We need a folding multirotor delivery drone, with landing skids that swing up in flight and a parcel it can let go from the air. The customer is a rental firm that hires them out by the week to farms and island couriers, so expect rough landings, dropped arms and users who don't read instructions. They want 500 a year. The load is their standard taped carton, 250 x 82 x 164 mm, up to 3 kg. With that on board it must hover for 12 minutes and draw no more than 1500 W. They already own the batteries and chargers: 22.2 V, 16 Ah packs with 7 mm bullet sockets, 76 x 190 x 63 mm and 1.93 kg each, one per flight.

Keep it under 7.5 kg ready to fly without the parcel, and under 1.6 m across with the rotors turning. Folded, without the parcel, it has to go into a case 600 mm square and 500 mm high inside, and one person must be able to fold it without tools. I want 200 N of total thrust for gusts, and enough left to stay up if one motor quits. With the skids up, no part of the landing gear may hang beside the carton when it drops. A broken arm should be a depot job of half an hour with hand tools. Dry weather only, 0 to 35 °C, plenty of dust.

Build cost should stay under 2,000 euros without the battery. A small plastics and machining firm will make it. Their moulding press takes parts up to about 200 mm long, and they don't work carbon fibre.

---

**What it has to lift**

I budget 6600 g for the aircraft with its pack. With the parcel that is 9600 g, or 94 N. The pack holds 22.2 × 16 = 355 Wh, and 12 minutes at 1500 W takes 300 Wh, 84 % of it. On the ground each leg carries half the weight, 47 N.

**Eight rotors**

With four rotors, one dead motor ends the flight. With six or eight, the rotor opposite the dead one can be throttled back. Six rotors sharing 200 N then leave 133 N. Eight leave 150 N at most, and less once yaw is balanced, because opposite rotors turn the same way.

The moulding press settles it. A 200 mm blade on a folding pivot gives a propeller of about 422 mm. Six of those sweep 0.84 m², while eight of 381 mm sweep 0.91 m². Hover power goes with the inverse root of the area, so six would need about 4 % more, which 1500 W can't spare.

Eight 381 mm rotors need about 610 W in ideal hover. At 40 % overall efficiency that is 1525 W. Propellers of 330 mm would need about 1760 W. The arms' rise of 8° adds 1.5 % to either, so hover takes about 1550 W.

Each motor is a 4114 outrunner of 400 rpm/V with the propeller straight on its bell.
- **Hover:** 76 W ideal, or 127 W at a blade efficiency of 0.6. At 4800 rpm that is 0.25 N m, against 0.35 rated.
- **Full thrust, 25 N:** 394 W at 7000 rpm is 0.54 N m, against a peak of 0.53. That falls just short.

The rotors lean 3° sideways by turns. In hover, 11.8 N × sin 3° at a radius of 0.52 m adds 0.32 N m of yaw to the 0.25 N m of drag torque. One pod moulding serves both hands, because the choice of rivet hole in the tube joint sets the lean.

**Folding arms into the case**

Folded upward, the motors would stand 700 mm high, over the 500 mm limit. Folded down, the arms hang round the hub in height that the legs already need. The motor sits 330 mm along the arm, and the folded pod clears the floor by about 17 mm, so the arm can't grow much. At this length the closest propeller tips pass about 13 mm apart.

Full thrust puts 25 × 330 = 8.25 N m on the hinge. The root's tail presses on the bracket's bridge about 28 mm above the pivot, with some 300 N. The hand latch therefore carries only weight and landing shocks. Two disc springs under the pivot screw pinch the hinge, so that a dropped arm is braked.

If the root's heel stopped the folded arm on the lower plate, a pod pushed inward would work on a lever of 5.5 mm, and 15 N there would become 900 N. A moulded stop under each finger of the plate therefore catches the tube about 55 mm below the pivot, while the heel still has 0.5 mm to go. The same push becomes only 15 × 330 / 55 = 90 N.

**Plates and tubes**

Hub plates, tray, rails and leg tubes are phenolic laminate, routed from sheet or sawn from tube. The maker can work it and it suits the price. Only the arm and skid tubes are carbon. They are bought cut to length, the arms' ready slotted and drilled, because the maker doesn't work it. The hub is two 2 mm plates 38 mm apart with the arm brackets between them, so arm bending becomes push and pull in the plates.

The arm tube is 22 × 1 mm. Where it leaves the root, 25 × 306 = 7650 N mm on 331 mm³ gives 23 MPa, against about 100 for laminate tube. Strength is not the problem but stiffness is. In laminate, at a modulus of 7 GPa, the motor would rise about 9 mm at full thrust, and the arm's first bending frequency would be near 15 Hz (2700 N/m under about 0.3 kg), which may trouble the flight control. Carbon tube of 60 GPa lengthwise makes that about 1 mm and 15 × √(60 / 7) = 44 Hz, not counting the give of hinge and sockets. The rivets are set in wet glue, which keeps their aluminium off the carbon.

**Mouldings, castings and blades**

Brackets, fold stops, roots, latches and pods come to 4000 a year each, which pays for moulds. Milling them would spend machine time on every one. They are PA6-GF30 with draft, with brass inserts for the M3 screws in the brackets and roots. Pivot holes and the roots' rivet holes are cut afterwards in jigs.

Blades are PA6-GF30, gated at the root so that the fibres run along them. I estimate a pull of 460 N at 7000 rpm. On a 5 mm steel bush and a 4 mm root that is 23 MPa. Thrust also bends the shank, and that and fatigue must be worked out before release.

The pod cover is die-cast aluminium, because it is also the speed controller's heat sink in the rotor's wash.

**Legs that lock without the servo**

At rest a leg's moment is 47 N × 156 mm = 7.3 N m, and a standard servo stalls at 2. A servo on the leg's own pivot would give way. Instead a crank of 24 mm and a link of 75 mm stand 5° past centre against a stop rod. The link thrust, 7300 / 33 = 220 N, goes through two cranks into studs on a bent aluminium hood. The servo only turns one crank, by a pin in a slot. A ball plunger holds the knee when power is off.

A turn of 144° lifts the leg about 62°, to nearly level. The skids then lie above the carton's top. I estimate a raised leg's own weight at 0.4 N m. The link's lever on the leg is never under 33 mm, so the servo needs at most 0.4 × 24 / 33 = 0.29 N m, against 0.65 rated.

The skids stand on silicone buffers of 28 mm, which hold the skid clamp's screw about 2 mm above the floor before the skids take load. In laminate each end of a skid would then bend 5.5 mm and the clamp would scrape. In carbon it bends 23.5 × 187³ / (3 × 60000 × 1331) = 0.6 mm.

**Letting the parcel go**

Side grippers would need moving jaws on both sides and would depend on how stiff the carton is. I use a moulded acetal lug, with its foot packed under the top flaps and its tongue through the seam. A stainless bolt passes through the tongue inside an acetal guide.

With 3 kg on it and a friction of 0.3 on two faces, the bolt needs 18 N. At a 14 mm crank that is 0.25 N m, against 0.65 rated. A 60° turn draws it 14 mm. Two rigid stops just above the carton limit its sway.

**Power and leads**

Hover takes 1550 / 22.2 = 70 A. Two AWG 8 leads feed an octagonal board in the hub, with one outlet facing each arm. Behind each outlet the board has a 25 A plug-in fuse (the boards are drawn bare). Full thrust, 394 W at about 80 %, draws 22 A, which the fuse carries. At 50 A it opens within 5 s, in which the arm's AWG 16 lead warms by under 40 K. Each arm lead runs inside its tube and leaves beside the pivot with slack for folding. The GPS and compass puck stands on a folding mast 199 mm above the hub, away from the heavy currents.

The battery plugs are the only isolator, so the puck also has a safety switch. After every plug-in the flight controller sends no motor commands until it is pressed, and the rotors stand still while the carton is hung. The controller is set to block the motors only, because the release must work meanwhile.

**Assembly and service**

Pillars and power board go on the lower plate, then the legs, the rails and the finished tray. The brackets follow, each screwed on together with its fold stop, which would bar the rails' way if it came sooner. The upper plate goes on, then the arms are hung and plugged in, and the lid closes the hub.

A damaged arm therefore comes off with the upper plate in place. Unplug and take off the lid, unplug the arm's two connectors, cut a cable tie, and remove the latch and one pivot screw. The lid fits one way only, so the sensors can't be turned round.

**Check against the brief**

The better hover efficiency, the stronger motor and the thicker skid buffers called for below are not in the model that follows. They hold up its release, and so do the arms' bending frequency, the blades' strength and the cost until they are known.

- **Volume, 500 a year:** not shown. The moulded blade, 180 mm long, suits the press, but the maker's hours must be added up, and the pod covers need a die-caster.
- **Mass under 7.5 kg:** met, 6.60 kg budgeted.
- **Span under 1.6 m:** met, about 1.42 m over the tips.
- **Case 600 × 600 × 500 mm:** met, about 520 × 520 × 447 mm.
- **Folding without tools:** met; latches, blades and mast sleeve all work by hand.
- **Carton and 3 kg:** fits as drawn, with 0.7 mm under the sway stops, which must be set to the flap thickness of real cartons; release under load to be tested.
- **Their battery:** fits, drawn at full size. Full thrust takes 8 × 22 = 176 A, which the buyer must confirm for packs and sockets.
- **12 minutes at 1500 W:** missed on paper. At 40 % efficiency the sum comes out at 1550 W in air of 15 °C. At 35 °C the thinner air adds about 3 %, which makes 1600 W, and any extra mass would add more. Over 12 minutes that is 320 of 355 Wh, so a worn pack has to be measured as well, and a cold one, which must still give about 300 Wh. Motors and blades must reach 40 × 1600 / 1500 = 43 % on a thrust stand, or the buyer must say whether 1550 W will do, and 1600 W on hot days.
- **200 N of thrust:** narrowly missed on paper. It needs 0.54 N m against a peak of 0.53, and with the arms rising 8° only 198 N of it would point upward. A motor with a peak of at least 0.54 × 200 / 198 = 0.55 N m is needed, more if the thrust stand shows a blade efficiency under 0.6, and a heavier one costs hover power.
- **One motor out:** to be tested. At most 150 N remains for 94 N, before yaw is balanced. With the opposite rotor off, balance leaves 2 × 25 + 4 × 12.5 = 100 N, two motors being at peak torque, so a better sharing must be worked out.
- **Skids clear of the carton:** met; the raised gear's lowest part is about 291 mm up, the carton's top 280.
- **Arm change in half an hour:** to be tested.
- **Rough landings and dropped arms:** to be tested. The hinge brake slows a dropped arm, but carbon tubes can split on a blow, and on a hard landing the skid clamp can still scrape the ground. At three times the rest load a skid's bend takes nearly all of the clamp's 2 mm, and the silicone gives as well, so the buffers must be thicker.
- **Users who don't read instructions:** not shown. The safety switch leaves the skids live, so the controller must refuse to raise them on the ground.
- **Heat and dust:** to be tested. Nothing is sealed, so rain is excluded.
- **Cost under 2,000 euros:** not costed, which must be done before release. It decided for laminate stock and moulded arm parts. The ten carbon tubes add to it.

Weak spots, all still open:
- The arms' 44 Hz counts only the tube. Hinge and sockets give as well, so the frequency of a finished arm must be measured, and the flight control suited to it, before anyone flies it.
- Every delivery uses up a lug, which has to be packed before the carton is taped. The buyer must be asked to agree to both.

design.py (build123d, millimetres) builds the pieces and their assembly, and ends with product, the parts list, where each made piece names the folder of its shop programs. Its other words: bodies: what moves as one, the first standing still; joins: how the copies of a body hold; joints: a tree, each at 0 in the pose drawn; stops: copies that meet at the end of a range; loops: pins that close a linkage; followers: pushed along until they touch; springs: their two ends; order: each copy with the way it comes from, and how far; show: about six seconds of the product at work; limbs: a latch, tab or flap that bends as part of its piece; carries: the load of its use; yearly: how many are made in a year; spec: the ratings, loads, sizes and flows of such a product; drives: what moves each axis; tools: tool points with their payload; balances: it walks, flies, swims or balances; harnesses: wires and cables with their ends, holds and runs, cut to length. Part 1 of 3:

FILE: design.py
"""Folding octocopter with retracting skids and a parcel release. The nose points to -y."""

import math

from build123d import *


# Holes
M3_CLEAR, M25_CLEAR, M4_PIVOT, CLINCH_HOLE = 3.4, 2.9, 4.1, 4.2
INSERT_D, INSERT_L, LEAD_IN = 4, 6, 0.5  # brass heat-set inserts M3
DRAFT = 1
SLOPE = math.tan(math.radians(DRAFT))

# Hub
ARMS, FIRST_ARM = 8, 22.5
PLATE_T, LOWER_Z, HUB_GAP = 2, 366, 38
DECK_Z = LOWER_Z + PLATE_T
UPPER_Z = DECK_Z + HUB_GAP
TOP_Z = UPPER_Z + PLATE_T
HUB_APOTHEM, FINGER_R, FINGER_W = 147, 195, 46
FINGER_HOLE_R, FINGER_HOLE_D = 176.5, 8
NOTCH_R, NOTCH_W = 178.5, 26
WINDOW_IN, WINDOW_OUT, WINDOW_IN_W, WINDOW_OUT_W = 90, 119, 48, 62
LID_R, LID_GAP = 104, 0.3
TAB_PITCH, TAB_W, TAB_T = 16, 10, 3
TAB_ANGLES = (25, 67.5, 112.5, 155, 202.5, 247.5, 292.5, 337.5)  # unevenly spaced, so that the lid and its sensors go on one way only
PILLAR_R, PILLAR_D = 134, 5
SPARE_HOLE_R, SPARE_HOLES = 141, [(125, 44), (125, 69), (-15, -130), (10, -140)]  # for aerials and other fittings
VENT = [(76, 17), (119, 17), (117, 37)]
GRILLE_R, GRILLE_SLOT, GRILLE_PITCH = 86, (21, 10), (25, 13.5)
TIE_R, SERVO_TIE, TIE_SLOT, TIE_PITCH = 100, (92, 17), (5, 3), 9
POWER_APOTHEM, POWER_HOLE_R, BOARD_T, POWER_T, SPACER_H = 50, 28, 1.6, 2, 5.5
POWER_LEAD_Y, POWER_LEAD_D = 6, 5.2

# Arm hinge; the bracket's x counts from the pivot
PIVOT_R, PIVOT_H, PIVOT_DROP, KNUCKLE_R = 201, 4.5, 19, 4.5
ARM_RISE, ARM_FOLD, MOTOR_LEAN = 8, 98, 3
BRACKET_BACK, BRACKET_FRONT, BRACKET_W, CHEEK_GAP = -30, -5, 44, 27.6
BRACKET_ROW, PEG_D = 18.2, 3.2
BRACKET_SCREWS = [(-11, -BRACKET_ROW), (-11, BRACKET_ROW)]
BRACKET_PEGS = [(-19, -BRACKET_ROW), (-19, BRACKET_ROW)]  # locate it in the lower plate and take the shear
BRIDGE_H, PANEL_DEPTH = 12, 5.2
FOLD_STOP_T, FOLD_STOP_H, HEEL_GAP = 3, 49, 0.5  # the stop catches the folded tube before the root's heel meets the plate
EAR_GAP, EAR_W = 20.1, 28.6  # the ears pinch the keel and brake the arm as it folds
PIVOT_SPACER = (4.2, 6.35, 12.7)  # bore, diameter, length: carries the pinch between the keel's ribs
DISC_D, DISC_BORE, DISC_T, DISC_CONE = 8, 4.2, 0.4, 0.2  # disc spring DIN 2093 A 8 under the pivot screw's head
DISCS, DISC_SQUEEZE = 2, 0.15  # nested; the lock nut sets the squeeze
DISC_STACK = DISCS * DISC_T + DISC_CONE - DISC_SQUEEZE
POST_D, POST_H = 7, 7
ROOT_D, ROOT_TAIL, ROOT_MOUTH, KEEL_W, LEAD_SLOT_W, LEAD_SLOT_END = 27, -22, 24, 20, 12, 7
RIVET_X, RIVET_D = 14, 3
GROMMET_X, GROMMET_T, GROMMET_BORE, GROMMET_OFFSET, GROMMET_SLIT = 24, 6, 6.4, 3.5, 3
LATCH_X, LATCH_Z, LATCH_REACH, LATCH_DOG, LATCH_TURN = 4, 19, 28.3, 45, 90
LATCH_D, LATCH_W, LATCH_L, LATCH_H, LATCH_FOOT, LATCH_FLOOR = 14, 10.5, 37, 14, 3, 5.4
LATCH_SLEEVE = (6, 6, 9, 1)  # diameter, length, flange, its thickness
GROOVE_H, HOOK_R, HOOK_OFFSET = 4, 32.15, 3  # the groove's outer wall is off centre and draws the arm on to its stop
CATCH_X, CATCH_T, CATCH_W, CATCH_ROOT = -24.3, 1.2, 3.6, 12.3  # spring tongue: front face, thickness, width, height of its root
BARB_X, BARB_H, POST_NOTCH = -25.8, 1.2, (0.46, 1.5)  # clicks into the post; about 9 N at the lever's end frees it
POCKET_W, CATCH_GAP = 5.6, 1.3
LATCH_POCKETS = [(-14, -7, 5), (CATCH_X + CATCH_T, -15.5, 5), (-29.2, CATCH_X, LATCH_FOOT + BARB_H), (-34.3, -30.4, 9.5)]  # from, to, floor

# Arm and pod; the pod's origin is where the motor's axis meets the tube's
ARM_D, TUBE_WALL, TUBE_START, MOTOR_X = 22, 1, -19, 330
BOND = 0.1  # glue line on the diameter
SOCKET_DRAFT = 0.5
POD_D, POD_NECK_D, POD_WALL, POD_SKIRT, POD_CEILING, POD_TOP = 50, 47, 1.8, -5, 3, 5.5
SLEEVE_D, SLEEVE_MOUTH, SLEEVE_FLOOR, SLEEVE_END = 25.4, -48, -27, -23.7
TUBE_L = MOTOR_X + SLEEVE_FLOOR - TUBE_START
POD_RIVET_X = {1: -41, -1: -33}  # by the rotor's hand: the hole that takes the rivet sets the motor's lean
POD_SCREW_R, POD_SCREW_ANGLES = 22.5, (35, 140, 220, 325)
COVER_Z, COVER_T, COVER_RIM, COVER_SINK = -12, 1.5, 3.5, 2
ESC_D, ESC_LEAD, ESC_LEAD_D, ESC_PHASE_X, ESC_PHASE_D, ESC_ROW = 45, (-11.5, 4.6), 2.4, 1.8, 1.5, 6.2
SINK_X, SINK_TOP, SINK_H = 6, (5, 18), 3.2  # the cover's two pedestals under the transistors
THERMAL_PAD = (7, 20, 1)  # overlaps its pedestal all round, squeezed to 0.7
DAMPER_D, DAMPER_T, DAMPER_WEB, SHAFT_ROOM = 10, 1, 1.6, 10  # a pad round each screw
DAMPER_SQUEEZE = 0.2
DAMPER_SLEEVE = (5, POD_TOP - POD_CEILING + 2 * (DAMPER_T - DAMPER_SQUEEZE), DAMPER_D, 0.8)  # limits the squeeze
PHASE_X, PHASE_HOLE = 17.5, 8

# Motor 4114: four M3 on a 25 circle, propeller seat with two M3 at 12
MOTOR_Z = POD_TOP + DAMPER_T - DAMPER_SQUEEZE
MOTOR_D, MOTOR_H, MOTOR_PCD, PROP_PCD, SHAFT_D = 46, 24, 25, 12, 4
FOOT_D, FOOT_T, STEM_D, STEM_H = 44, 3.5, 17, 18.5
STATOR_D, STATOR_Z, STACK, SLOTS, POLES, AIR_GAP = 41, 5, 14, 24, 22, 0.25
BEARING_D, BEARING_W, BEARING_Z = 13, 5, (2, 13.5)

PROP_D, BLADE_PIVOT, BLADE_FOLD, SHANK_L, CAMBER = 381, 18, 122, 15, 0.035
BLADE_ROOT_D, BLADE_ROOT_T, WASHER_T = 14, 4, 0.5
BLADE_BUSH_D, BLADE_BUSH_BORE, BLADE_EYE, WASHER_D, BOW_H = 5, 3.1, 5.2, 10, 0.6  # the blade turns on a steel bush, under a curved spring washer
BLADE_BUSH_L = BLADE_ROOT_T + 2 * WASHER_T + BOW_H
HOLDER_T, HOLDER_HUB_D, HOLDER_END_D, CLAMP_T = 5, 19, 12, 1.5
HOLDER_H = HOLDER_T + BLADE_BUSH_L
BLADE_ROWS = [  # from the pivot, leading edge, trailing edge, thickness, edge thickness, pitch angle
    (4, 4.5, -4.5, 3.4, 2.4, 0), (15, 6, -6, 3.4, 1.8, 4), (30, 10.5, -14, 3, 1, 16), (50, 14, -20, 2.5, 0.8, 17),
    (75, 14, -20, 2.1, 0.8, 13), (100, 12, -17.5, 1.7, 0.8, 10), (125, 10, -14.5, 1.4, 0.8, 8.5),
    (148, 7.5, -11.5, 1.2, 0.8, 7), (164, 4, -9, 1.1, 0.8, 6.5), (PROP_D / 2 - BLADE_PIVOT, -1, -6.5, 1, 0.8, 6.5)]
PROP_ANGLES = (135, 25, 20, 137, 19, 136, 133, 110)

# Legs and retracts; x is outboard
LEG_D, LEG_L, LEG_LEAN, LEG_X = 25, 337.9, 27.5, 86
SKID_D, SKID_L, BUFFER_D, BUFFER_L, BUFFER_END = 16, 416, 28, 26, 4
TEE_W, TEE_D, TEE_NECK, TEE_FLOOR, TEE_L = 23, 29.5, 14, 19, 43
TEE_SEAT, TEE_SLIT, TEE_EAR, TEE_SCREW_Z = 16.05, 1.5, (7, 11, 18), 14.5  # a pinch clamp on the skid
LEG_CLAMP_D, LEG_CLAMP_TOP, LEG_CLAMP_MOUTH, WING_H, WING_W = 30, 7, -46, 10, 8
LINK_ON_LEG = (-9, -41)
PINCH_X, PINCH_END, PINCH_EARS, SLIT_W, SLIT_L = -18.5, -22, (-3.5, 5.5), 2, 28
LEG_SEAT, LEG_SHAFT_D, SHAFT_SEAT, BUSH_D, BUSH_SEAT = 25.1, 6, 6.04, 10, 8
COLLAR_AT, COLLAR_D, COLLAR_T, COLLAR_EYE = -146, 31, 6, 19
COLLAR_EAR, COLLAR_HOLE, COLLAR_HOLE_Z = 2, 2.5, 3.5  # the hook closes round 2 x 1.25 of metal
CRANK, LINK, STRUT_ANGLE, RETRACT_TURN = 24, 75, 53, 144
PAST_CENTRE, STOP_AT = 5, 70  # with the leg down, the weight presses the link on the stop rod
CRANK_T, CRANK_W, CRANK_HUB_R, HORN_GAP = 2.5, 10, 11, 0.4  # two cranks on studs carry the leg; the servo only turns them
PLUNGER_D, PLUNGER_L, PLUNGER_BALL, PLUNGER_STROKE = 6, 14, 3.5, 1  # ball plunger M6
PLUNGER_GAP, PLUNGER_PRESS, PLUNGER_NUT = 0.2, 0.1, (11, 4, 8.7)
LINK_W, LINK_T, LINK_SPAN, LINK_PLAY, CROSS_AT, ROD_D = 8, 5, 50, 0.2, 41, 6
SPRING_D, SPRING_WIRE, SPRING_FREE, HOOK_GROOVE = 4.5, 0.5, 58.5, (3.4, 2)
HOOD_W, HOOD_T, HOOD_BEND, HOOD_WEB = 74, 2, 2, (108, 184)
HOOD_CHEEK = [(189, 355), (168, 329), (160, 329), (122, 344.5)]
HOOD_EYE, HOOD_EYE_D, HOOD_EYE_HOLE = (97, 353), 17, 12
EYE_RING = (HOOD_EYE_HOLE - BOND, 2 * HOOD_T, 16, 3, 10)  # diameter, length, rim, its height, bore
HOOD_SCREWS = [(x, y) for x in (115, 138) for y in (-25, 25)]
CHEEK_SCREWS, PIVOT_PLATE_HOLE = [(114, 353), (132, 351)], (121, 339)
PIVOT_PLATE = [(67, 364.5), (67, 345), (77, 335), (77, 304.5), (93, 304.5), (120, 314), (139, 343), (139, 361), (105, 361), (98, 364.5)]
TENON_X, TENON_W, TENON_PLAY = 81, 8, 0.15  # stands in the tray, which ties the two legs together

# Standard servo: case 40.4 x 20, ear holes 49.5 x 10, 25-tooth spline
SERVO_L, SERVO_W, SERVO_UP, SERVO_DOWN, SERVO_MID = 40.4, 20, 10, 26.7, -10.1
SERVO_EARS, SERVO_EAR_T, SERVO_PITCH, SPLINE_D = 54.5, 2.5, (49.5, 10), 5.9
HORN_TOP, HORN_T, HORN_R = 16.6, 3, 14
PIN_SLOT, DRIVE_SLOT = 5.7, 5.6  # in the bolt and in the retract's crank, for the head of an ISO 4762 M3
SERVO_POST, SERVO_POST_SCREW = (6, 16, 22), 12.5

# Rails, tray and battery
RAIL_D, UPPER_RAIL, UPPER_RAIL_L, LOWER_RAIL, LOWER_RAIL_L = 12, (77, 355), 200, (68, 281), 290
HANGER_Y, HANGER_W, HANGER_T, RAIL_SEAT = 60, 18, 6, 12.2
BLOCK_W, BLOCK_T, BLOCK_H, EYE_H, BLOCK_MID, BLOCK_END = 20, 10, 38, 20, 45, 140
TRAY_Z = 292
TRAY_TOP = TRAY_Z + PLATE_T
TRAY_HALF = [(34, -124), (42, -114), (98, -114), (110, -100), (102, -38), (91, -38), (91, -27), (58, -27),
             (58, 27), (91, 27), (91, 38), (102, 38), (110, 100), (98, 114), (54, 114), (46, 131)]
TRAY_HOLES, TRAY_WINDOWS = [(95, -82), (95, 82), (70, 90)], [(0, 42, 50, 44), (0, 104, 50, 36)]
BATTERY, BATTERY_Y, BATTERY_PAD, BATTERY_PAD_X = (76, 190, 63), 50, (10, 160, 4), 31
STRAP_Y, STRAP_Z, STRAP_W, STRAP_T, POLE_X, POLE_Z = 112, 16, 20, 1.5, 9, 40
FENCE_H, FENCE_T, FENCE_FOOT, FENCE_TAB, FENCE_HOLE = 32, 1.5, 15, 16, 9.5  # the battery's front stop
CONTROL_AT, CONTROL_SIZE, CONTROL_PITCH = (62, -89), (50, 44), (42, 36)

# Parcel and its release
PARCEL, PARCEL_Z, CARD_T, TAPE_W, TAPE_T = (82, 250, 164), 116, 3, 48, 0.1
PARCEL_TOP = PARCEL_Z + PARCEL[2]
RELEASE_AT, RELEASE_TURN = (13, -94), 60
BOLT_W, BOLT_T, BOLT_TIP, BOLT_PLAY, BOLT_NOSE, BOLT_BEVEL = 8, 3, 9, 0.2, 1, 25
BOLT_Z = TRAY_Z - BOLT_PLAY - BOLT_T
GUIDE, GUIDE_Y, GUIDE_PITCH, GUIDE_ROWS, LUG_SLOT, FUNNEL = (30, 66, 8), -18, 19, (-38, 10), (18, 5), 3
LUG_FOOT, LUG_W, LUG_T, LUG_H, LUG_TIP, LUG_EYE = (75, 90, 2.5), 16, 4, 19.5, (10, 1.6, 3.2), (8.8, 5.5)
LUG_Z = PARCEL_TOP - CARD_T
SWAY_STOP, SWAY_STOP_Y, SWAY_FOOT = (78, 11.3, 6), (-116, 75), 14

# Avionics and mast
FLIGHT, FLIGHT_Y, CUBE = (44, 68, 12), -52, (38, 38, 20)
RADIO, RADIO_AT = (26, 44, 12), (42, 46)
REGULATOR, REGULATOR_AT = (28, 14, 46), (-62, -72)
MAST_D, MAST_PIVOT, MAST_SCREW_R, MAST_BASE_T, MAST_TONGUE = 5, 11, 12, 3, (8, 3)
MAST_SOCKET_D, MAST_SOCKET_L, MAST_GRIP, MAST_FORK = 10, 28, 14, 4
MAST_LOCK_D, MAST_LOCK_NOSE, MAST_LOCK_TAPER = 14, 11.6, 11
MAST_PITCH, MAST_THREAD_Z, MAST_TURNS, MAST_PIN = 1.5, 6, 9, (3, 8)  # M10
PUCK_Z, PUCK_D, PUCK_H, HEAD_D, HEAD_T, HEAD_STEM = 607, 55, 11, 30, 2, 8

UP = (Align.CENTER, Align.CENTER, Align.MIN)
DOWN = (Align.CENTER, Align.CENTER, Align.MAX)
CUT = Mode.SUBTRACT
SIDES = (-1, 1)


def polar(radius, angle):
    return radius * math.cos(math.radians(angle)), radius * math.sin(math.radians(angle))


def toward(point, way):
    """The place whose z axis leaves the point that way."""
    return Location(Plane(point, z_dir=way))


def at(frame, *point):
    return [round(v, 3) for v in (frame * Pos(*point)).position]


def along(frame, *way):
    return [round(v, 6) for v in (frame * Pos(*way)).position - frame.position]


def socket_mouth(radius, depth):
    return radius + depth * math.tan(math.radians(SOCKET_DRAFT))


# Places
FLIP = Rot(180, 0, 0)
HANDS = [(-1) ** k for k in range(ARMS)]  # 1 turns counter-clockwise, seen from above
SPOKES = [Rot(0, 0, FIRST_ARM + 360 / ARMS * k) for k in range(ARMS)]
ROOT_IN_BRACKET = Pos(0, 0, PIVOT_H) * Rot(0, -ARM_RISE, 0) * Pos(0, 0, PIVOT_DROP)
BRACKETS = [spoke * Pos(PIVOT_R, 0, DECK_Z) for spoke in SPOKES]
ROOTS = [bracket * ROOT_IN_BRACKET for bracket in BRACKETS]
LATCHES = [root * Pos(LATCH_X, 0, LATCH_Z) for root in ROOTS]
PODS = [root * Pos(MOTOR_X, 0, 0) * Rot(hand * MOTOR_LEAN, 0, 0) for root, hand in zip(ROOTS, HANDS)]
MOTORS = [pod * Pos(0, 0, MOTOR_Z) for pod in PODS]
BELLS = [motor * Rot(0, 0, angle) for motor, angle in zip(MOTORS, PROP_ANGLES)]
HOLDERS = [bell * Pos(0, 0, MOTOR_H) for bell in BELLS]
BLADES = [[holder * Rot(0, 0, turn) * Pos(BLADE_PIVOT, 0, HOLDER_T + WASHER_T + BLADE_ROOT_T / 2) for turn in (0, 180)] for holder in HOLDERS]
POD_SCREWS = [polar(POD_SCREW_R, angle) for angle in POD_SCREW_ANGLES]
MOTOR_SCREWS = [polar(MOTOR_PCD / 2, 45 + 90 * k) for k in range(4)]
PILLARS = [polar(PILLAR_R, 45 + 90 * k) for k in range(4)]
POWER_HOLES = [polar(POWER_HOLE_R, 90 * k) for k in range(4)]
MAST_SCREWS = [polar(MAST_SCREW_R, 45 + 90 * k) for k in range(4)]

RETRACTS = [Rot(0, 0, 0), Rot(0, 0, 180)]
LEG_Z = BUFFER_D / 2 + polar(LEG_L, LEG_LEAN)[0]
LEG = Pos(LEG_X, 0, LEG_Z) * Rot(0, -LEG_LEAN, 0)
LEGS = [side * LEG for side in RETRACTS]
TEES = [leg * Pos(0, 0, -LEG_L) * Rot(0, -90, 0) for leg in LEGS]
STRUT = Pos((LEG * Pos(LINK_ON_LEG[0], 0, LINK_ON_LEG[1])).position) * Rot(0, -STRUT_ANGLE, 0)
CRANK_AT_KNEE = STRUT * Pos(LINK, 0, 0) * Rot(0, PAST_CENTRE, 0)
CROSS, STOP = (STRUT * Pos(CROSS_AT, 0, 0)).position, (STRUT * Pos(STOP_AT, 0, (LINK_W + ROD_D) / 2)).position
KNEE, SERVO_AXIS = CRANK_AT_KNEE.position, (CRANK_AT_KNEE * Pos(CRANK, 0, 0)).position
CRANK_Y = (LINK_SPAN - CRANK_T) / 2
SERVO_Y = HORN_TOP + HORN_GAP + CRANK_T - LINK_SPAN / 2
RETRACT_SERVO = Pos(SERVO_AXIS.X, SERVO_Y, SERVO_AXIS.Z) * Rot(90, 0, 0)
RETRACT_HORN = RETRACT_SERVO * Rot(0, 0, 180 + STRUT_ANGLE - PAST_CENTRE)
PLUNGER_AT = (SERVO_AXIS.X, -CRANK_Y)
PLUNGER = Pos(*PLUNGER_AT, SERVO_AXIS.Z + CRANK_HUB_R + PLUNGER_GAP) * FLIP
SERVO_HOLES = [(SERVO_MID + i * SERVO_PITCH[0] / 2, j * SERVO_PITCH[1] / 2) for i in SIDES for j in SIDES]
POST_SCREWS = [(SERVO_AXIS.X + x, SERVO_Y + SERVO_POST_SCREW) for x, _ in SERVO_HOLES[::2]]
SPRING_LOW = (LEG * Pos(COLLAR_EYE, 0, COLLAR_AT + COLLAR_T + 0.2)).position
SPRING_WAY = (CROSS - SPRING_LOW).normalized()
SPRING_L = round((CROSS - SPRING_LOW).length - ROD_D / 2, 1)

HANGERS = [(i * UPPER_RAIL[0], j * HANGER_Y) for i in SIDES for j in SIDES]
MID_BLOCKS = [(i * LOWER_RAIL[0], j * BLOCK_MID) for i in SIDES for j in SIDES]
END_BLOCKS = [(i * LOWER_RAIL[0], j * BLOCK_END) for j in SIDES for i in SIDES]
GUIDE_SCREWS = [(i * GUIDE_PITCH / 2, y) for i in SIDES for y in GUIDE_ROWS]
TENONS = [(i * TENON_X, j * (HOOD_W - 3 * HOOD_T) / 2) for i in SIDES for j in SIDES]
FENCE_Y = BATTERY_Y - BATTERY[1] / 2
FENCE_SCREWS = [(i * (BATTERY[0] - FENCE_TAB) / 2, FENCE_Y - FENCE_HOLE) for i in SIDES]
CONTROL_HOLES = [(CONTROL_AT[0] + i * CONTROL_PITCH[0] / 2, CONTROL_AT[1] + j * CONTROL_PITCH[1] / 2) for i in SIDES for j in SIDES]
RELEASE = Pos(*RELEASE_AT, TRAY_TOP + SPACER_H + SERVO_EAR_T) * Rot(0, 0, -90) * FLIP
RELEASE_HORN = RELEASE * Rot(0, 0, 90 + RELEASE_TURN / 2)
RELEASE_PIN = (RELEASE_HORN * Pos(HORN_R, 0, HORN_TOP - HORN_T)).position
RELEASE_HOLES = [tuple(at(RELEASE, x, y, 0)[:2]) for x, y in SERVO_HOLES]
STACKS = [(x, y, z, thick) for holes, z, thick in ((POWER_HOLES, DECK_Z, POWER_T), (CONTROL_HOLES, TRAY_TOP, BOARD_T), (RELEASE_HOLES, TRAY_TOP, SERVO_EAR_T)) for x, y in holes]
PACK = Pos(0, BATTERY_Y, TRAY_TOP + BATTERY_PAD[2])
MAST_Z = TOP_Z + MAST_PIVOT
MAST_FOOT_Z = MAST_Z - MAST_FORK + MAST_SOCKET_L - MAST_GRIP
MAST_L = PUCK_Z - HEAD_T - MAST_FOOT_Z


def hub_outline():
    with BuildSketch() as outline:
        RegularPolygon(HUB_APOTHEM, ARMS, major_radius=False, rotation=FIRST_ARM)
        with PolarLocations(FINGER_R - 30, ARMS, FIRST_ARM):
            Rectangle(60, FINGER_W)
        fillet([v for v in outline.vertices() if math.hypot(v.X, v.Y) < FINGER_R], 8)
        fillet([v for v in outline.vertices() if math.hypot(v.X, v.Y) > FINGER_R], 3)
        with PolarLocations(PIVOT_R, ARMS, FIRST_ARM), Locations(*BRACKET_SCREWS):
            Circle(M3_CLEAR / 2, mode=CUT)
        with Locations(*PILLARS):
            Circle(M25_CLEAR / 2, mode=CUT)
    return outline.sketch


def rounded(points, radius):
    with BuildSketch() as outline:
        with BuildLine():
            FilletPolyline(*points, radius=radius, close=True)
        make_face()
    return outline.sketch


def hub_windows():
    window = rounded([(WINDOW_IN, -WINDOW_IN_W / 2), (WINDOW_OUT, -WINDOW_OUT_W / 2), (WINDOW_OUT, WINDOW_OUT_W / 2), (WINDOW_IN, WINDOW_IN_W / 2)], 5)
    with BuildSketch() as windows:
        with PolarLocations(0, ARMS):
            add(window)
    return windows.sketch


def make_lower_plate():
    outline, vents = hub_outline(), [rounded([(x, side * y) for x, y in VENT][::side], 2) for side in SIDES]
    with BuildPart() as plate:
        with BuildSketch():
            add(outline)
            with PolarLocations(FINGER_HOLE_R, ARMS, FIRST_ARM):
                Circle(FINGER_HOLE_D / 2, mode=CUT)
            with PolarLocations(0, 4, 45):
                add(vents, mode=CUT)
            with PolarLocations(GRILLE_R, 2, 90), GridLocations(*GRILLE_PITCH, 2, 4):
                RectangleRounded(*GRILLE_SLOT, 2, mode=CUT)
            with PolarLocations(TIE_R, ARMS, FIRST_ARM), GridLocations(0, TIE_PITCH, 1, 2):
                SlotOverall(*TIE_SLOT, mode=CUT)
            with PolarLocations(PIVOT_R, ARMS, FIRST_ARM), Locations(*BRACKET_PEGS):
                Circle(M3_CLEAR / 2, mode=CUT)
            with Locations(*POWER_HOLES, *HANGERS):
                Circle(M3_CLEAR / 2, mode=CUT)
            with PolarLocations(0, 2):
                with Locations(*HOOD_SCREWS):
                    Circle(M3_CLEAR / 2, mode=CUT)
                with Locations(SERVO_TIE), GridLocations(0, TIE_PITCH, 1, 2):
                    SlotOverall(*TIE_SLOT, mode=CUT)
                with Locations(POST_SCREWS[0]):
                    Circle(FINGER_HOLE_D / 2, mode=CUT)  # room for a screw head
        extrude(amount=PLATE_T)
    return plate.part


def make_upper_plate():
    outline, windows = hub_outline(), hub_windows()
    with BuildPart() as plate:
        with BuildSketch():
            add(outline)
            add(windows, mode=CUT)
            Circle(LID_R, mode=CUT)
            with PolarLocations(NOTCH_R + 15, ARMS, FIRST_ARM):
                RectangleRounded(30, NOTCH_W, 5, mode=CUT)  # the root's tail swings through
            with PolarLocations(PIVOT_R + BRACKET_BACK, ARMS, FIRST_ARM):
                Circle(POST_D / 2 + 0.15, mode=CUT)
            with Locations(*[polar(LID_R + TAB_PITCH / 2, angle) for angle in TAB_ANGLES]):
                Circle(M3_CLEAR / 2, mode=CUT)
            with Locations(*SPARE_HOLES, *[polar(SPARE_HOLE_R, 45 + 90 * k) for k in range(4)]):
                Circle(M25_CLEAR / 2, mode=CUT)
        extrude(amount=PLATE_T)
    return plate.part


def make_lid():
    windows = hub_windows()
    with BuildPart() as lid:
        with BuildSketch():
            Circle(LID_R - LID_GAP)
            add(windows, mode=CUT)
            with Locations(*[polar(LID_R - TAB_PITCH / 2, angle) for angle in TAB_ANGLES]):
                Circle(M3_CLEAR / 2, mode=CUT)
            with Locations(*MAST_SCREWS):
                Circle(M25_CLEAR / 2, mode=CUT)
        extrude(amount=PLATE_T)
    return lid.part


def make_lid_tab():
    with BuildPart() as tab:
        with BuildSketch():
            SlotCenterToCenter(TAB_PITCH, TAB_W)
            with GridLocations(TAB_PITCH, 0, 2, 1):
                Circle(1.5, mode=CUT)
        extrude(amount=TAB_T)
    return tab.part


def tapped_rod(diameter, length, thread, depth):
    """A spacer along z with a tapped hole in each end."""
    with BuildPart() as rod:
        Cylinder(diameter / 2, length)
        chamfer(rod.edges().filter_by(GeomType.CIRCLE), 0.3)
        with Locations(Pos(0, 0, length / 2), FLIP * Pos(0, 0, length / 2)):
            Cylinder(thread / 2, depth, align=DOWN, mode=CUT)
    return rod.part


ROD_THREAD = 9


def make_hub_pillar():
    return tapped_rod(PILLAR_D, HUB_GAP, 2.5, ROD_THREAD)


def make_power_board():
    with BuildPart() as board:
        with BuildSketch():
            RegularPolygon(POWER_APOTHEM, ARMS, major_radius=False)
            with Locations(*POWER_HOLES):
                Circle(1.6, mode=CUT)
            with Locations((0, POWER_LEAD_Y)), GridLocations(2 * POLE_X, 0, 2, 1):
                Circle(POWER_LEAD_D / 2, mode=CUT)
        extrude(amount=POWER_T)
    return board.part


def make_retract_board():
    with BuildPart() as board:
        with BuildSketch():
            RectangleRounded(*CONTROL_SIZE, 3)
            with GridLocations(*CONTROL_PITCH, 2, 2):
                Circle(1.6, mode=CUT)
        extrude(amount=BOARD_T)
    return board.part


# Arm hinge
def bracket_rooms():
    """The window under the bridge, and the throat in front of it. The bridge's face between them is the arm's upper stop."""
    half, waist = CHEEK_GAP / 2, HUB_GAP - BRIDGE_H
    stop = Plane(at(ROOT_IN_BRACKET, ROOT_TAIL, 0, 0), z_dir=along(ROOT_IN_BRACKET, 1, 0, 0))
    rooms = []
    for low, high, top, keep in ((2 * waist, waist, waist, Keep.BOTTOM), (0, HUB_GAP, HUB_GAP, Keep.TOP)):
        with BuildPart() as room:
            with BuildSketch(Plane.YZ):
                Polygon((-half - low * SLOPE, 0), (half + low * SLOPE, 0), (half + high * SLOPE, top), (-half - high * SLOPE, top), align=None)
            extrude(amount=40, both=True)
            split(bisect_by=stop, keep=keep)
        rooms.append(room.part)
    return rooms


def make_hinge_bracket(as_moulded=False):
    lean, waist, rooms = HUB_GAP * SLOPE, HUB_GAP - BRIDGE_H, bracket_rooms()
    panels = [rounded([(-27.5, 2.5), (-15, 2.5), (-15, 11), (-27.5, 29)], 0.8),
              rounded([(-13, 11.5), (-8, 11.5), (-8, 26.5), (-15, 26.5), (-15, 35.5), (-27, 35.5), (-27, 32)], 0.8)]
    with BuildPart() as ear:
        with BuildSketch(Plane.XZ):
            with Locations((0, PIVOT_H)):
                Circle(KNUCKLE_R - 0.1)
            Polygon((-11, 0), (KNUCKLE_R, 0), (KNUCKLE_R - 0.1, PIVOT_H + 0.3), (0, PIVOT_H + 4), (-10.7, PIVOT_H + 4), align=None)
        extrude(amount=-EAR_W / 2)
        split(bisect_by=Plane((0, EAR_GAP / 2, 0), z_dir=(0, 1, -SLOPE / 2)))
        split(bisect_by=Plane((0, EAR_W / 2, 0), z_dir=(0, -1, -SLOPE)))
        split(bisect_by=Plane((KNUCKLE_R - 2 * LEAD_IN, EAR_GAP / 2, 0), z_dir=(-1, 1, -2 * SLOPE)))  # leads the keel in
    with BuildPart() as bracket:
        with BuildSketch(Plane.XZ):
            Polygon((BRACKET_BACK - lean, 0), (BRACKET_FRONT, 0), (BRACKET_FRONT - lean, HUB_GAP), (BRACKET_BACK, HUB_GAP), align=None)
        extrude(amount=BRACKET_W / 2, both=True)
        with Locations((BRACKET_BACK, 0, waist)):
            Cone(POST_D / 2 + 0.7, POST_D / 2 + 0.4, BRIDGE_H, align=UP)
        add(rooms, mode=CUT)
        add([ear.part, ear.part.mirror(Plane.XZ)])
        with Locations((BRACKET_BACK, 0, HUB_GAP)):
            Cone(POST_D / 2, POST_D / 2 - POST_H * SLOPE, POST_H, align=UP)  # catch post, and pilot for the upper plate
        chamfer(bracket.edges().group_by(Axis.Z)[-1], 0.5)
        with Locations((BRACKET_BACK + 3, 0, HUB_GAP)):
            Box(2, POST_D, POST_H, align=(Align.MIN, Align.CENTER, Align.MIN), mode=CUT)  # keeps the post behind the stop face
        with BuildSketch(Plane((BRACKET_BACK + 3, 0, HUB_GAP + POST_H))):  # takes the latch's barb
            Polygon((-POST_NOTCH[0] - 0.02, 0), (POST_NOTCH[0], -POST_NOTCH[1]), (POST_NOTCH[0], POST_NOTCH[1]), align=None)
        extrude(amount=-POST_H / 2, taper=SOCKET_DRAFT, mode=CUT)
        with Locations((BRACKET_BACK, 0, waist)):
            Cone(1.7, 1.4, BRIDGE_H + POST_H - 2, align=UP, mode=CUT)
        for side in SIDES:
            with BuildSketch(Plane.XZ.offset(side * BRACKET_W / 2)):
                add(panels)
            extrude(amount=-side * PANEL_DEPTH, taper=DRAFT, mode=CUT)  # leaves the diagonal rib
        with Locations((BRACKET_FRONT - 3, 0)), GridLocations(0, CHEEK_GAP - 1, 1, 2):
            Cone(1.1, 1, 6, align=UP, mode=CUT)  # cores out the ear's root
        with Locations(*BRACKET_SCREWS), Locations(Pos(), Pos(0, 0, HUB_GAP) * FLIP):
            Cylinder(INSERT_D / 2, INSERT_L + 1.5, align=UP, mode=CUT)
        with Locations(*BRACKET_PEGS):
            Cylinder(PEG_D / 2, PLATE_T, align=DOWN)
        chamfer(bracket.edges().group_by(Axis.Z)[0], 0.3)
        if not as_moulded:
            with Locations((0, 0, PIVOT_H)):
                Cylinder(M4_PIVOT / 2, BRACKET_W, rotation=(90, 0, 0), mode=CUT)
    return bracket.part


def make_fold_stop():
    """Screwed under the finger with the bracket. The toe of its fin catches the folded tube."""
    end, toe, inner, low = FINGER_R - PIVOT_R - HEEL_GAP, PIVOT_DROP - ARM_D / 2 - 0.1, -32, FOLD_STOP_H + 1
    foot = rounded([(end, -22), (end, 22), (-15, 22), (inner, 9), (inner, -9), (-15, -22)], 2)
    with BuildPart() as stop:
        with BuildSketch(Plane.XZ):  # fin, which passes between the keel's ribs
            Polygon((inner + 2, -1), (end, -1), (toe - 0.15, 7 - FOLD_STOP_H), (toe, -FOLD_STOP_H), (toe - 6, -FOLD_STOP_H), align=None)
        extrude(amount=10, both=True)
        with BuildSketch(Plane.YZ):
            Polygon((-2, 0), (2, 0), (2 - low * SLOPE, -low), (low * SLOPE - 2, -low), align=None)
        extrude(amount=40, both=True, mode=Mode.INTERSECT)
        with BuildSketch():
            add(foot)
        extrude(amount=-FOLD_STOP_T, taper=DRAFT)
        with BuildSketch(Plane.XY.offset(-1)):  # rib from screw to screw
            with Locations((BRACKET_SCREWS[0][0], 0)):
                Rectangle(4, 26)
        extrude(amount=-10, taper=DRAFT)
        with Locations(*BRACKET_SCREWS):
            Cylinder(M3_CLEAR / 2, FOLD_STOP_T, align=DOWN, mode=CUT)
    return stop.part


def root_bore():
    seat = (ARM_D + BOND) / 2
    mouth = socket_mouth(seat, ROOT_MOUTH - TUBE_START)
    with BuildPart() as bore:
        with BuildSketch():
            Polygon((ROOT_TAIL, 0), (ROOT_MOUTH, 0), (ROOT_MOUTH, mouth + 0.4), (ROOT_MOUTH - 0.4, mouth), (TUBE_START, seat), (TUBE_START, 9.9), (ROOT_TAIL, 9.8), align=None)
        revolve(axis=Axis.X)
    return bore.part


def two_sectors(inner, outer, start, end):
    with BuildSketch() as sectors:
        Circle(outer)
        Circle(inner, mode=CUT)
        with PolarLocations(0, 2):
            Polygon((0, 0), *[polar(2 * outer, end + (180 + start - end) * k / 2) for k in range(3)], align=None, mode=CUT)
    return sectors.sketch


def make_arm_root(as_moulded=False):
    heel = FINGER_R - PIVOT_R - PIVOT_DROP + HEEL_GAP  # clears the lower plate when the arm hangs plumb on its fold stop
    depth, bore, dogs = 1 - heel, root_bore(), two_sectors(LATCH_SLEEVE[0] / 2 + 0.3, 5.3, 0, LATCH_DOG)
    with BuildPart() as root:
        with BuildSketch(Plane.XZ):  # keel
            with Locations((0, -PIVOT_DROP)):
                Circle(KNUCKLE_R)
            Polygon((-7, -7), (-4.3, -PIVOT_DROP - 1), (0, -PIVOT_DROP - 4.2), (PIVOT_H, heel), (PIVOT_H + PLATE_T, heel), (ROOT_MOUTH - 1, -16), (ROOT_MOUTH - 0.6, -7), align=None)
        extrude(amount=KEEL_W, both=True)
        with BuildSketch(Plane.YZ):  # its two ribs
            Polygon((LEAD_SLOT_W / 2 + 0.2, 0), (LEAD_SLOT_W / 2 + 0.2 + depth * SLOPE / 2, -depth), (KEEL_W / 2 + 0.2 - depth * SLOPE / 2, -depth), (KEEL_W / 2 + 0.2, 0), align=None)
            mirror(about=Plane.YZ)
        extrude(amount=40, both=True, mode=Mode.INTERSECT)
        with BuildSketch(Plane.YZ.offset(ROOT_TAIL)):
            Circle(ROOT_D / 2)
        extrude(amount=ROOT_MOUTH - ROOT_TAIL)
        with Locations((LATCH_X, 0, LATCH_Z)):
            Cone(5.8, 5.4, 10, align=DOWN)
            Cylinder(INSERT_D / 2, 10, align=DOWN, mode=CUT)
        with BuildSketch(Plane((LATCH_X, 0, LATCH_Z))):  # two dogs end the latch's quarter turn
            add(dogs)
        extrude(amount=1.5)
        add(bore, mode=CUT)
        with BuildSketch(Plane.XY.offset(-ROOT_D / 2 - 0.5)):  # the leads pass close to the pivot
            with Locations((LEAD_SLOT_END - 25, 0)):
                SlotOverall(50, LEAD_SLOT_W + 0.2)
        extrude(amount=8, taper=DRAFT, mode=CUT)
        if not as_moulded:
            with Locations((0, 0, -PIVOT_DROP)):
                Cylinder(M4_PIVOT / 2, ROOT_D, rotation=(90, 0, 0), mode=CUT)
            with Locations((RIVET_X, 0, 0)):
                Cylinder(RIVET_D / 2 + 0.05, 2 * ROOT_D, rotation=(90, 0, 0), mode=CUT)
    return root.part


def latch_groove():
    """Passes over the catch post; its closed end is the stop, and the tongue's barb stands into it."""
    half, flank = CATCH_W / 2 + 0.6, CATCH_X + 0.1
    with BuildPart() as groove:
        with BuildSketch(Plane.XY.offset(LATCH_FOOT)):
            with Locations((-LATCH_REACH, LATCH_W / 2)):
                Rectangle(LATCH_W * 2, LATCH_W)
            with Locations((-LATCH_REACH, 0.5)):
                Circle(POST_D / 2 + 0.5)
                Rectangle(POST_D, POCKET_W, align=(Align.MIN, Align.CENTER))
            with Locations((0, HOOK_OFFSET)):
                Circle(HOOK_R, mode=Mode.INTERSECT)
            Circle(-CATCH_X, mode=CUT)
            Polygon((BARB_X, 0), (flank, -half), (0, -half), (0, half), (flank, half), align=None, mode=CUT)
        extrude(amount=GROOVE_H)
    return groove.part


def catch_room():
    """Frees the rib between the second and third pockets as a spring tongue."""
    back, inner, outer = CATCH_X + CATCH_T, CATCH_W / 2, POCKET_W / 2
    with BuildPart() as room:
        with BuildSketch(Plane.YZ.offset(BARB_X)):
            Polygon((inner, LATCH_FOOT), (outer + 0.2, LATCH_FOOT), (outer + 0.1, CATCH_ROOT), (inner + 0.1, CATCH_ROOT), align=None)
            mirror(about=Plane.YZ)
        extrude(amount=back + CATCH_GAP - BARB_X)
        with BuildSketch(Plane.XZ):
            Polygon((back - 0.1, LATCH_FOOT), (back + CATCH_GAP, LATCH_FOOT), (back + CATCH_GAP, CATCH_ROOT), (back, CATCH_ROOT), align=None)
        extrude(amount=outer, both=True)
    return room.part


def make_latch():
    rooms, tracks = [latch_groove(), catch_room()], two_sectors(2, LATCH_D / 2, -LATCH_TURN, LATCH_DOG + 3)
    with BuildPart() as latch:
        with BuildSketch(Plane.XY.offset(LATCH_FOOT)):
            with Locations((-LATCH_L / 2, 0)):
                SlotOverall(LATCH_L, LATCH_W)
        extrude(amount=LATCH_H - LATCH_FOOT, taper=3)
        with Locations((0, 0, LATCH_FOOT)):
            Cone(LATCH_D / 2, LATCH_D / 2 - 0.3, LATCH_H - LATCH_FOOT, align=UP)
            Cone(LATCH_D / 2 - 1, LATCH_D / 2, LATCH_FOOT, align=DOWN)
        with Locations((0, 0, LATCH_FLOOR)):
            Cone(4.8, 5, LATCH_H - LATCH_FLOOR, align=UP, mode=CUT)
        Cylinder(LATCH_SLEEVE[0] / 2 + 0.08, LATCH_H, align=UP, mode=CUT)
        with BuildSketch():
            add(tracks)
        extrude(amount=1.8, mode=CUT)
        for start, end, floor in LATCH_POCKETS:
            with BuildSketch(Plane.XY.offset(LATCH_H)):
                with Locations(((start + end) / 2, 0)):
                    RectangleRounded(end - start, POCKET_W, 1.5)
            extrude(amount=floor - LATCH_H, taper=DRAFT, mode=CUT)
        add(rooms, mode=CUT)
    return latch.part


def flanged_sleeve(diameter, length, flange, thick, bore=3.2):
    """The flange's bearing face lies at z = 0."""
    with BuildPart() as sleeve:
        Cylinder(flange / 2, thick, align=UP)
        Cylinder(diameter / 2, length, align=DOWN)
        chamfer(sleeve.edges().group_by(Axis.Z)[0], 0.2)
        Cylinder(bore / 2, 3 * length, mode=CUT)
    return sleeve.part


def make_latch_sleeve():
    return flanged_sleeve(*LATCH_SLEEVE)


def make_damper_sleeve():
    return flanged_sleeve(*DAMPER_SLEEVE)


def tube(diameter, length):
    with BuildPart() as stock:
        with BuildSketch(Plane.YZ):
            Circle(diameter / 2)
            Circle(diameter / 2 - TUBE_WALL, mode=CUT)
        extrude(amount=length)
    return stock.part


def make_arm_tube():
    stock = tube(ARM_D, TUBE_L)
    with BuildPart() as arm:
        add(stock)
        with BuildSketch():
            SlotOverall(2 * (LEAD_SLOT_END - TUBE_START), LEAD_SLOT_W)
        extrude(amount=-ARM_D, mode=CUT)
        with Locations((RIVET_X - TUBE_START, 0, 0)):
            Cylinder(RIVET_D / 2 + 0.05, 2 * ARM_D, rotation=(90, 0, 0), mode=CUT)
        with Locations(*[Pos(MOTOR_X + x - TUBE_START, 0, 0) * Rot(hand * MOTOR_LEAN, 0, 0) for hand, x in POD_RIVET_X.items()]):
            Cylinder(RIVET_D / 2 + 0.05, ARM_D, align=UP, mode=CUT)
    return arm.part


def make_lead_grommet():
    with BuildPart() as grommet:
        with BuildSketch():
            Circle(ARM_D / 2 - TUBE_WALL + 0.25)
            with Locations((GROMMET_OFFSET, 0)):
                Circle(GROMMET_BORE / 2, mode=CUT)
                Rectangle(ARM_D, GROMMET_SLIT, align=(Align.MIN, Align.CENTER), mode=CUT)  # clips over the lead, in line with the tube's slot
        extrude(amount=GROMMET_T)
    return grommet.part


# Motor pod
def pod_bore():
    """The tube's socket and the window through which the leads enter the pod."""
    seat = (ARM_D + BOND) / 2
    mouth = socket_mouth(seat, SLEEVE_FLOOR - SLEEVE_MOUTH)
    with BuildPart() as bore:
        with BuildSketch():
            Polygon((SLEEVE_MOUTH, 0), (SLEEVE_FLOOR, 0), (SLEEVE_FLOOR, seat), (SLEEVE_MOUTH + 0.4, mouth), (SLEEVE_MOUTH, mouth + 0.4), align=None)
        revolve(axis=Axis.X)
        with BuildSketch(Plane.YZ.offset(SLEEVE_FLOOR)):
            with Locations((0, -2.2)):
                RectangleRounded(17, 10, 3)
        extrude(amount=7.6, taper=DRAFT)
    return bore.part


def pod_room():
    skirt, neck = POD_D / 2 - POD_WALL, POD_NECK_D / 2 - POD_WALL
    with BuildPart() as room:
        with BuildSketch(Plane.XZ):
            Polygon((0, POD_SKIRT), (skirt, POD_SKIRT), (skirt - 0.1, -2), (neck, -0.5), (neck - 0.1, POD_CEILING), (0, POD_CEILING), align=None)
        revolve(axis=Axis.Z)
        with Locations((0, 0, POD_SKIRT)), Locations(*POD_SCREWS):
            Cone(2.9, 3.06, POD_CEILING - POD_SKIRT, align=UP, mode=CUT)
    return room.part


def make_motor_pod():
    bore, room, rim, neck = pod_bore(), pod_room(), POD_D / 2, POD_NECK_D / 2
    with BuildPart() as pod:
        with BuildSketch(Plane.XZ):
            Polygon((0, POD_SKIRT), (rim - 0.1, POD_SKIRT), (rim, 0), (neck, 0.8), (neck - 0.1, POD_TOP - 0.8), (neck - 0.9, POD_TOP), (0, POD_TOP), align=None)
        revolve(axis=Axis.Z)
        with BuildSketch():
            Polygon((SLEEVE_MOUTH, 0), (SLEEVE_END, 0), (SLEEVE_END - 0.6, SLEEVE_D / 2 - 1.2), (SLEEVE_END - 1.8, SLEEVE_D / 2), (SLEEVE_MOUTH, SLEEVE_D / 2), align=None)
        revolve(axis=Axis.X)
        with BuildSketch(Plane.YZ.offset(SLEEVE_FLOOR)):  # neck
            Polygon((-11.3, POD_SKIRT), (11.3, POD_SKIRT), (11.6, 0), (11.3, POD_TOP), (-11.3, POD_TOP), (-11.6, 0), align=None)
        extrude(amount=8)
        with BuildSketch(Plane.XY.offset(-11.6)):  # rib under the sleeve, which the bonding jig takes
            with Locations(((SLEEVE_MOUTH + SLEEVE_FLOOR) / 2 + 0.5, 0)):
                Rectangle(SLEEVE_FLOOR - SLEEVE_MOUTH - 1, 3)
        extrude(amount=-1.6, taper=5)
        with Locations(*POD_SCREWS):
            Cone(2.9, 3, -POD_SKIRT, align=DOWN)
            Cone(3, 2.9, POD_TOP - 1.8, align=UP)
            with Locations((0, 0, POD_SKIRT)):
                Cylinder(0.9, 7, align=UP, mode=CUT)
        with BuildSketch(Plane.XY.offset(ROOT_D / 2)):  # seat of the rivet's head
            with Locations((sum(POD_RIVET_X.values()) / 2, 0)):
                SlotCenterToCenter(POD_RIVET_X[-1] - POD_RIVET_X[1], 7)
        extrude(amount=-2, taper=-5)
        with Locations(*[(x, 0) for x in POD_RIVET_X.values()]):
            Cylinder(RIVET_D / 2 + 0.05, ROOT_D, align=UP, mode=CUT)
        add([room, bore], mode=CUT)
        with BuildSketch(Plane.XY.offset(POD_CEILING)):
            add(motor_holes())
        extrude(amount=POD_TOP, mode=CUT)
    return pod.part


def motor_holes():
    with BuildSketch() as holes:
        Circle(SHAFT_ROOM / 2)
        with Locations(*MOTOR_SCREWS):
            Circle(DAMPER_SLEEVE[0] / 2 + 0.3)
        with Locations((PHASE_X, 0)):
            Circle(PHASE_HOLE / 2)
    return holes.sketch


def make_pod_cover():
    """Die-cast, and the speed controller's heat sink: its outside lies in the rotor's wash."""
    rim, boss = POD_D / 2, POD_SKIRT - BOARD_T - COVER_Z
    with BuildPart() as cover:
        with BuildSketch(Plane.XZ):
            Polygon((0, 0), (rim - 0.7, 0), (rim - 0.1, 0.6), (rim, COVER_RIM), (rim - COVER_T, COVER_RIM), (rim - COVER_T - 0.2, COVER_T), (0, COVER_T), align=None)
        revolve(axis=Axis.Z)
        with Locations(*[(x, y, COVER_T) for x, y in POD_SCREWS]):
            Cone(3.8, 3.6, COVER_RIM - COVER_T, align=UP)
            Cone(2.65, 2.45, boss - COVER_T, align=UP)
        with BuildSketch(Plane.XY.offset(COVER_T + SINK_H)):
            with Locations((ESC_PHASE_X, 0)), GridLocations(2 * SINK_X, 0, 2, 1):
                RectangleRounded(*SINK_TOP, 1)
        extrude(amount=-SINK_H, taper=-6)
        fillet([e for e in cover.edges().filter_by_position(Axis.Z, COVER_T - 0.01, COVER_T + 0.01) if e.center().length < 17], 0.8)
        with BuildSketch(Plane.XZ):
            Polygon((rim - 0.1, 0.6), (rim + 3, 0.6), (rim + 3, COVER_RIM), (rim, COVER_RIM), align=None)
        revolve(axis=Axis.Z, mode=CUT)
        with BuildSketch():
            with Locations(*[Rot(0, 0, angle) * Pos(POD_SCREW_R + 3, 0) for angle in POD_SCREW_ANGLES]):
                SlotCenterToCenter(6, 4.6)
        extrude(amount=COVER_SINK, mode=CUT)
        with Locations((0, 0, COVER_SINK)), Locations(*POD_SCREWS):
            Cone(1.25, 1.4, boss - COVER_SINK, align=UP, mode=CUT)
        with BuildSketch(Plane.XY.offset(COVER_RIM)):  # clears the sleeve
            with Locations((SLEEVE_END - 2.5, 0)):
                Rectangle(8, 21)
        extrude(amount=-COVER_RIM, taper=-2, mode=CUT)
    return cover.part


def make_speed_controller():
    with BuildPart() as board:
        with BuildSketch():
            Circle(ESC_D / 2)
            with Locations(*POD_SCREWS):
                Circle(1.3, mode=CUT)
            with Locations((ESC_LEAD[0], 0)), GridLocations(0, 2 * ESC_LEAD[1], 1, 2):
                Circle(ESC_LEAD_D / 2, mode=CUT)
            with Locations((ESC_PHASE_X, 0)), GridLocations(0, ESC_ROW, 1, 3):
                Circle(ESC_PHASE_D / 2, mode=CUT)
        extrude(amount=BOARD_T)
    return board.part


def flat_pad(size, radius):
    with BuildPart() as pad:
        with BuildSketch():
            RectangleRounded(size[0], size[1], radius)
        extrude(amount=size[2])
    return pad.part


def make_thermal_pad():
    return flat_pad(THERMAL_PAD, 1)


def make_motor_damper():
    """Four pads on a narrow ring, so that the same area bears above and below the deck."""
    with BuildPart() as damper:
        with BuildSketch():
            Circle(MOTOR_PCD / 2 - 1)
            Circle(MOTOR_PCD / 2 - 1 - DAMPER_WEB, mode=CUT)
            with Locations(*MOTOR_SCREWS):
                Circle(DAMPER_D / 2)
                Circle(DAMPER_SLEEVE[0] / 2 + 0.1, mode=CUT)
        extrude(amount=DAMPER_T)
    return damper.part

# Bought motor
def make_motor_base():
    with BuildPart() as base:
        Cone(FOOT_D / 2 - 1, FOOT_D / 2, FOOT_T, align=UP)
        Cylinder(STEM_D / 2, STEM_H, align=UP)
        Cylinder(BEARING_D / 2 - 1, STEM_H, align=UP, mode=CUT)
        with Locations((0, 0, 0), (0, 0, BEARING_Z[1])):
            Cylinder(BEARING_D / 2, BEARING_Z[0] + BEARING_W, align=UP, mode=CUT)
        with Locations(*MOTOR_SCREWS):
            Cylinder(1.5, FOOT_T, align=UP, mode=CUT)
        with BuildSketch():
            with PolarLocations(15.5, 4):
                RectangleRounded(9.5, 10, 3)  # air inlets; the leads leave by one
        extrude(amount=FOOT_T, mode=CUT)
    return base.part


def make_motor_stator():
    with BuildPart() as stator:
        with BuildSketch(Plane.XY.offset(STATOR_Z)):
            Circle(STATOR_D / 2)
            Circle(STEM_D / 2, mode=CUT)
            with PolarLocations(STATOR_D / 2 - 3, SLOTS, 180 / SLOTS):
                Rectangle(8, 0.8, mode=CUT)
        extrude(amount=STACK)
        with Locations((0, 0, STATOR_Z + STACK / 2)), PolarLocations(STATOR_D / 2 - 3.8, SLOTS):
            Box(5.4, 2.8, STACK + 2)  # coils
    return stator.part


def make_motor_bearing():
    with BuildPart() as bearing:
        Cylinder(BEARING_D / 2, BEARING_W, align=UP)
        Cylinder(SHAFT_D / 2 + 0.02, BEARING_W, align=UP, mode=CUT)
        with BuildSketch(Plane.XY, Plane.XY.offset(BEARING_W - 0.3)):  # shields
            Circle(BEARING_D / 2 - 1)
            Circle(SHAFT_D / 2 + 1.2, mode=CUT)
        extrude(amount=0.3, mode=CUT)
    return bearing.part


def make_motor_magnets():
    with BuildPart() as ring:
        with BuildSketch(Plane.XY.offset(FOOT_T + 0.8)):
            Circle(MOTOR_D / 2)
            Circle(MOTOR_D / 2 - 1, mode=CUT)
        extrude(amount=STEM_H - FOOT_T)
        with Locations((0, 0, STATOR_Z + STACK / 2)), PolarLocations(STATOR_D / 2 + AIR_GAP + 1, POLES):
            Box(2, 4.6, STACK)
    return ring.part


def make_motor_bell():
    rim, low = MOTOR_D / 2, STEM_H + 0.8
    with BuildPart() as bell:
        with BuildSketch(Plane.XZ):
            Polygon((0, 0.5), (SHAFT_D / 2, 0.5), (SHAFT_D / 2, STEM_H), (3, STEM_H), (3, low), (9.5, low), (9.5, MOTOR_H - 3), (rim - 1.5, MOTOR_H - 3.4), (rim - 1.5, low),
                    (rim - 0.4, low), (rim, low + 0.4), (rim, MOTOR_H - 2.5), (rim - 1.5, MOTOR_H - 1), (9.5, MOTOR_H - 0.6), (9.5, MOTOR_H),
                    (SHAFT_D / 2, MOTOR_H), (SHAFT_D / 2, MOTOR_H + 3.6), (SHAFT_D / 2 - 0.4, MOTOR_H + 4), (0, MOTOR_H + 4), align=None)
            with Locations((SHAFT_D / 2, BEARING_Z[0] - 0.3)):
                Rectangle(0.8, 0.65, mode=CUT)  # circlip groove
        revolve(axis=Axis.Z)
        with BuildSketch(Plane.XY.offset(low)):
            with PolarLocations(15.5, 9):
                SlotOverall(11, 5.5, rotation=30)  # the spokes between are the cooling fan
        extrude(amount=10, mode=CUT)
        with Locations((0, 0, MOTOR_H)), GridLocations(0, PROP_PCD, 1, 2):
            Cylinder(1.5, 6, align=DOWN, mode=CUT)
    return bell.part


# Propeller
def holder_outline():
    big, small = HOLDER_HUB_D / 2 + 0.5, HOLDER_END_D / 2
    angle = math.degrees(math.acos((big - small) / BLADE_PIVOT))
    (a, b), (c, d) = polar(big, angle), polar(small, angle)
    with BuildSketch() as outline:
        with BuildLine():
            for s in SIDES:
                ThreePointArc((-s * a, s * b), (0, s * big), (s * a, s * b))
                Line((s * a, s * b), (s * (BLADE_PIVOT + c), s * d))
                ThreePointArc((s * (BLADE_PIVOT + c), s * d), (s * (BLADE_PIVOT + small), 0), (s * (BLADE_PIVOT + c), -s * d))
                Line((s * (BLADE_PIVOT + c), -s * d), (s * a, -s * b))
        make_face()
        Circle(SHAFT_D / 2 + 0.05, mode=CUT)
        with GridLocations(0, PROP_PCD, 1, 2):
            Circle(1.6, mode=CUT)
    return outline.sketch


def make_blade_holder():
    outline = holder_outline()
    with BuildPart() as holder:
        extrude(outline, amount=HOLDER_H, dir=(0, 0, 1))
        with BuildSketch(Plane.XY.offset(HOLDER_T)):
            Circle(2 * BLADE_PIVOT)
            Circle(HOLDER_HUB_D / 2, mode=CUT)
        extrude(amount=HOLDER_H, mode=CUT)
        with GridLocations(2 * BLADE_PIVOT, 0, 2, 1):
            Cylinder(1.5, HOLDER_T, align=UP, mode=CUT)
    return holder.part


def make_blade_clamp():
    outline = holder_outline()
    with BuildPart() as clamp:
        extrude(outline, amount=CLAMP_T, dir=(0, 0, 1))
        with GridLocations(2 * BLADE_PIVOT, 0, 2, 1):
            Cylinder(1.6, CLAMP_T, align=UP, mode=CUT)
    return clamp.part


def make_blade_bush():
    return make_ring(BLADE_BUSH_BORE, BLADE_BUSH_D, BLADE_BUSH_L)


def blade_section(x, lead, trail, thick, edge, angle):
    """A flat shank near the root, a cambered aerofoil further out."""
    rise, back = math.tan(math.radians(angle)), min(0.5 + x / 100, 0.9)
    arch = CAMBER * (lead - trail) if x > SHANK_L else 0
    faces = [[(x, y := lead + (trail - lead) * u, y * rise + arch * bulge + way * (edge / 2 + (thick - edge) * share * bulge))
              for u, bulge in ((0, 0), (0.15, 0.75), (0.4, 1), (0.7, 0.62), (1, 0))] for way, share in ((1, back), (-1, 1 - back))]
    with BuildLine() as section:
        Spline(*faces[0])
        Line(faces[0][-1], faces[1][-1])
        Spline(*faces[1][::-1])
        Line(faces[1][0], faces[0][0])
    return Face(section.wire())


def make_blade_ccw():
    sections = [blade_section(*row) for row in BLADE_ROWS]
    with BuildPart() as blade:
        loft(sections)
        with BuildSketch(Plane.YZ):
            Polygon((0, -BLADE_ROOT_T / 2), (BLADE_ROOT_D / 2 - 0.04, -BLADE_ROOT_T / 2), (BLADE_ROOT_D / 2, 0), (BLADE_ROOT_D / 2 - 0.04, BLADE_ROOT_T / 2), (0, BLADE_ROOT_T / 2), align=None)
        revolve(axis=Axis.Z)
        Cylinder(BLADE_EYE / 2, 2 * BLADE_ROOT_T, mode=CUT)
    return blade.part


def make_blade_cw():
    other = make_blade_ccw()
    with BuildPart() as blade:
        add(other)
        mirror(about=Plane.XZ, mode=Mode.REPLACE)
    return blade.part


# Retract
HOOD_FOLD_Z = LOWER_Z - HOOD_T - HOOD_BEND


def hood_cheek():
    x, z = HOOD_EYE
    with BuildSketch() as cheek:
        with BuildLine():
            Polyline((x, z + HOOD_EYE_D / 2), (HOOD_WEB[0], z + HOOD_EYE_D / 2), (HOOD_WEB[0], HOOD_FOLD_Z), (HOOD_WEB[1], HOOD_FOLD_Z), *HOOD_CHEEK, (x, z - HOOD_EYE_D / 2))
            ThreePointArc((x, z - HOOD_EYE_D / 2), (x - HOOD_EYE_D / 2, z), (x, z + HOOD_EYE_D / 2))
        make_face()
        fillet([v for v in cheek.vertices() if (round(v.X, 1), round(v.Y, 1)) in HOOD_CHEEK], 3)
        with Locations(HOOD_EYE):
            Circle(HOOD_EYE_HOLE / 2, mode=CUT)
        with Locations(*CHEEK_SCREWS):
            Circle(M3_CLEAR / 2, mode=CUT)
        with Locations((SERVO_AXIS.X, SERVO_AXIS.Z)):
            Circle(2.1, mode=CUT)
    return cheek.sketch


def make_retract_hood():
    cheek = hood_cheek()
    with BuildPart() as hood:
        with BuildSketch(Plane.YZ.offset(HOOD_WEB[0])):
            with Locations((0, LOWER_Z - 20)):
                RectangleRounded(HOOD_W, 40, HOOD_BEND + HOOD_T)
                RectangleRounded(HOOD_W - 2 * HOOD_T, 40 - 2 * HOOD_T, HOOD_BEND, mode=CUT)
            with Locations((0, HOOD_FOLD_Z - 20)):
                Rectangle(2 * HOOD_W, 40, mode=CUT)
        extrude(amount=HOOD_WEB[1] - HOOD_WEB[0])
        with BuildSketch(*[Plane.XZ.offset(side * (HOOD_W - HOOD_T) / 2) for side in SIDES]):
            add(cheek)
        extrude(amount=HOOD_T / 2, both=True)
        for places, diameter in ((HOOD_SCREWS, CLINCH_HOLE), (POST_SCREWS, M3_CLEAR), ([PLUNGER_AT], PLUNGER_NUT[2])):
            with Locations(*[(x, y, LOWER_Z) for x, y in places]):
                Cylinder(diameter / 2, HOOD_T, align=DOWN, mode=CUT)
    return hood.part


def make_eye_ring():
    return flanged_sleeve(*EYE_RING)
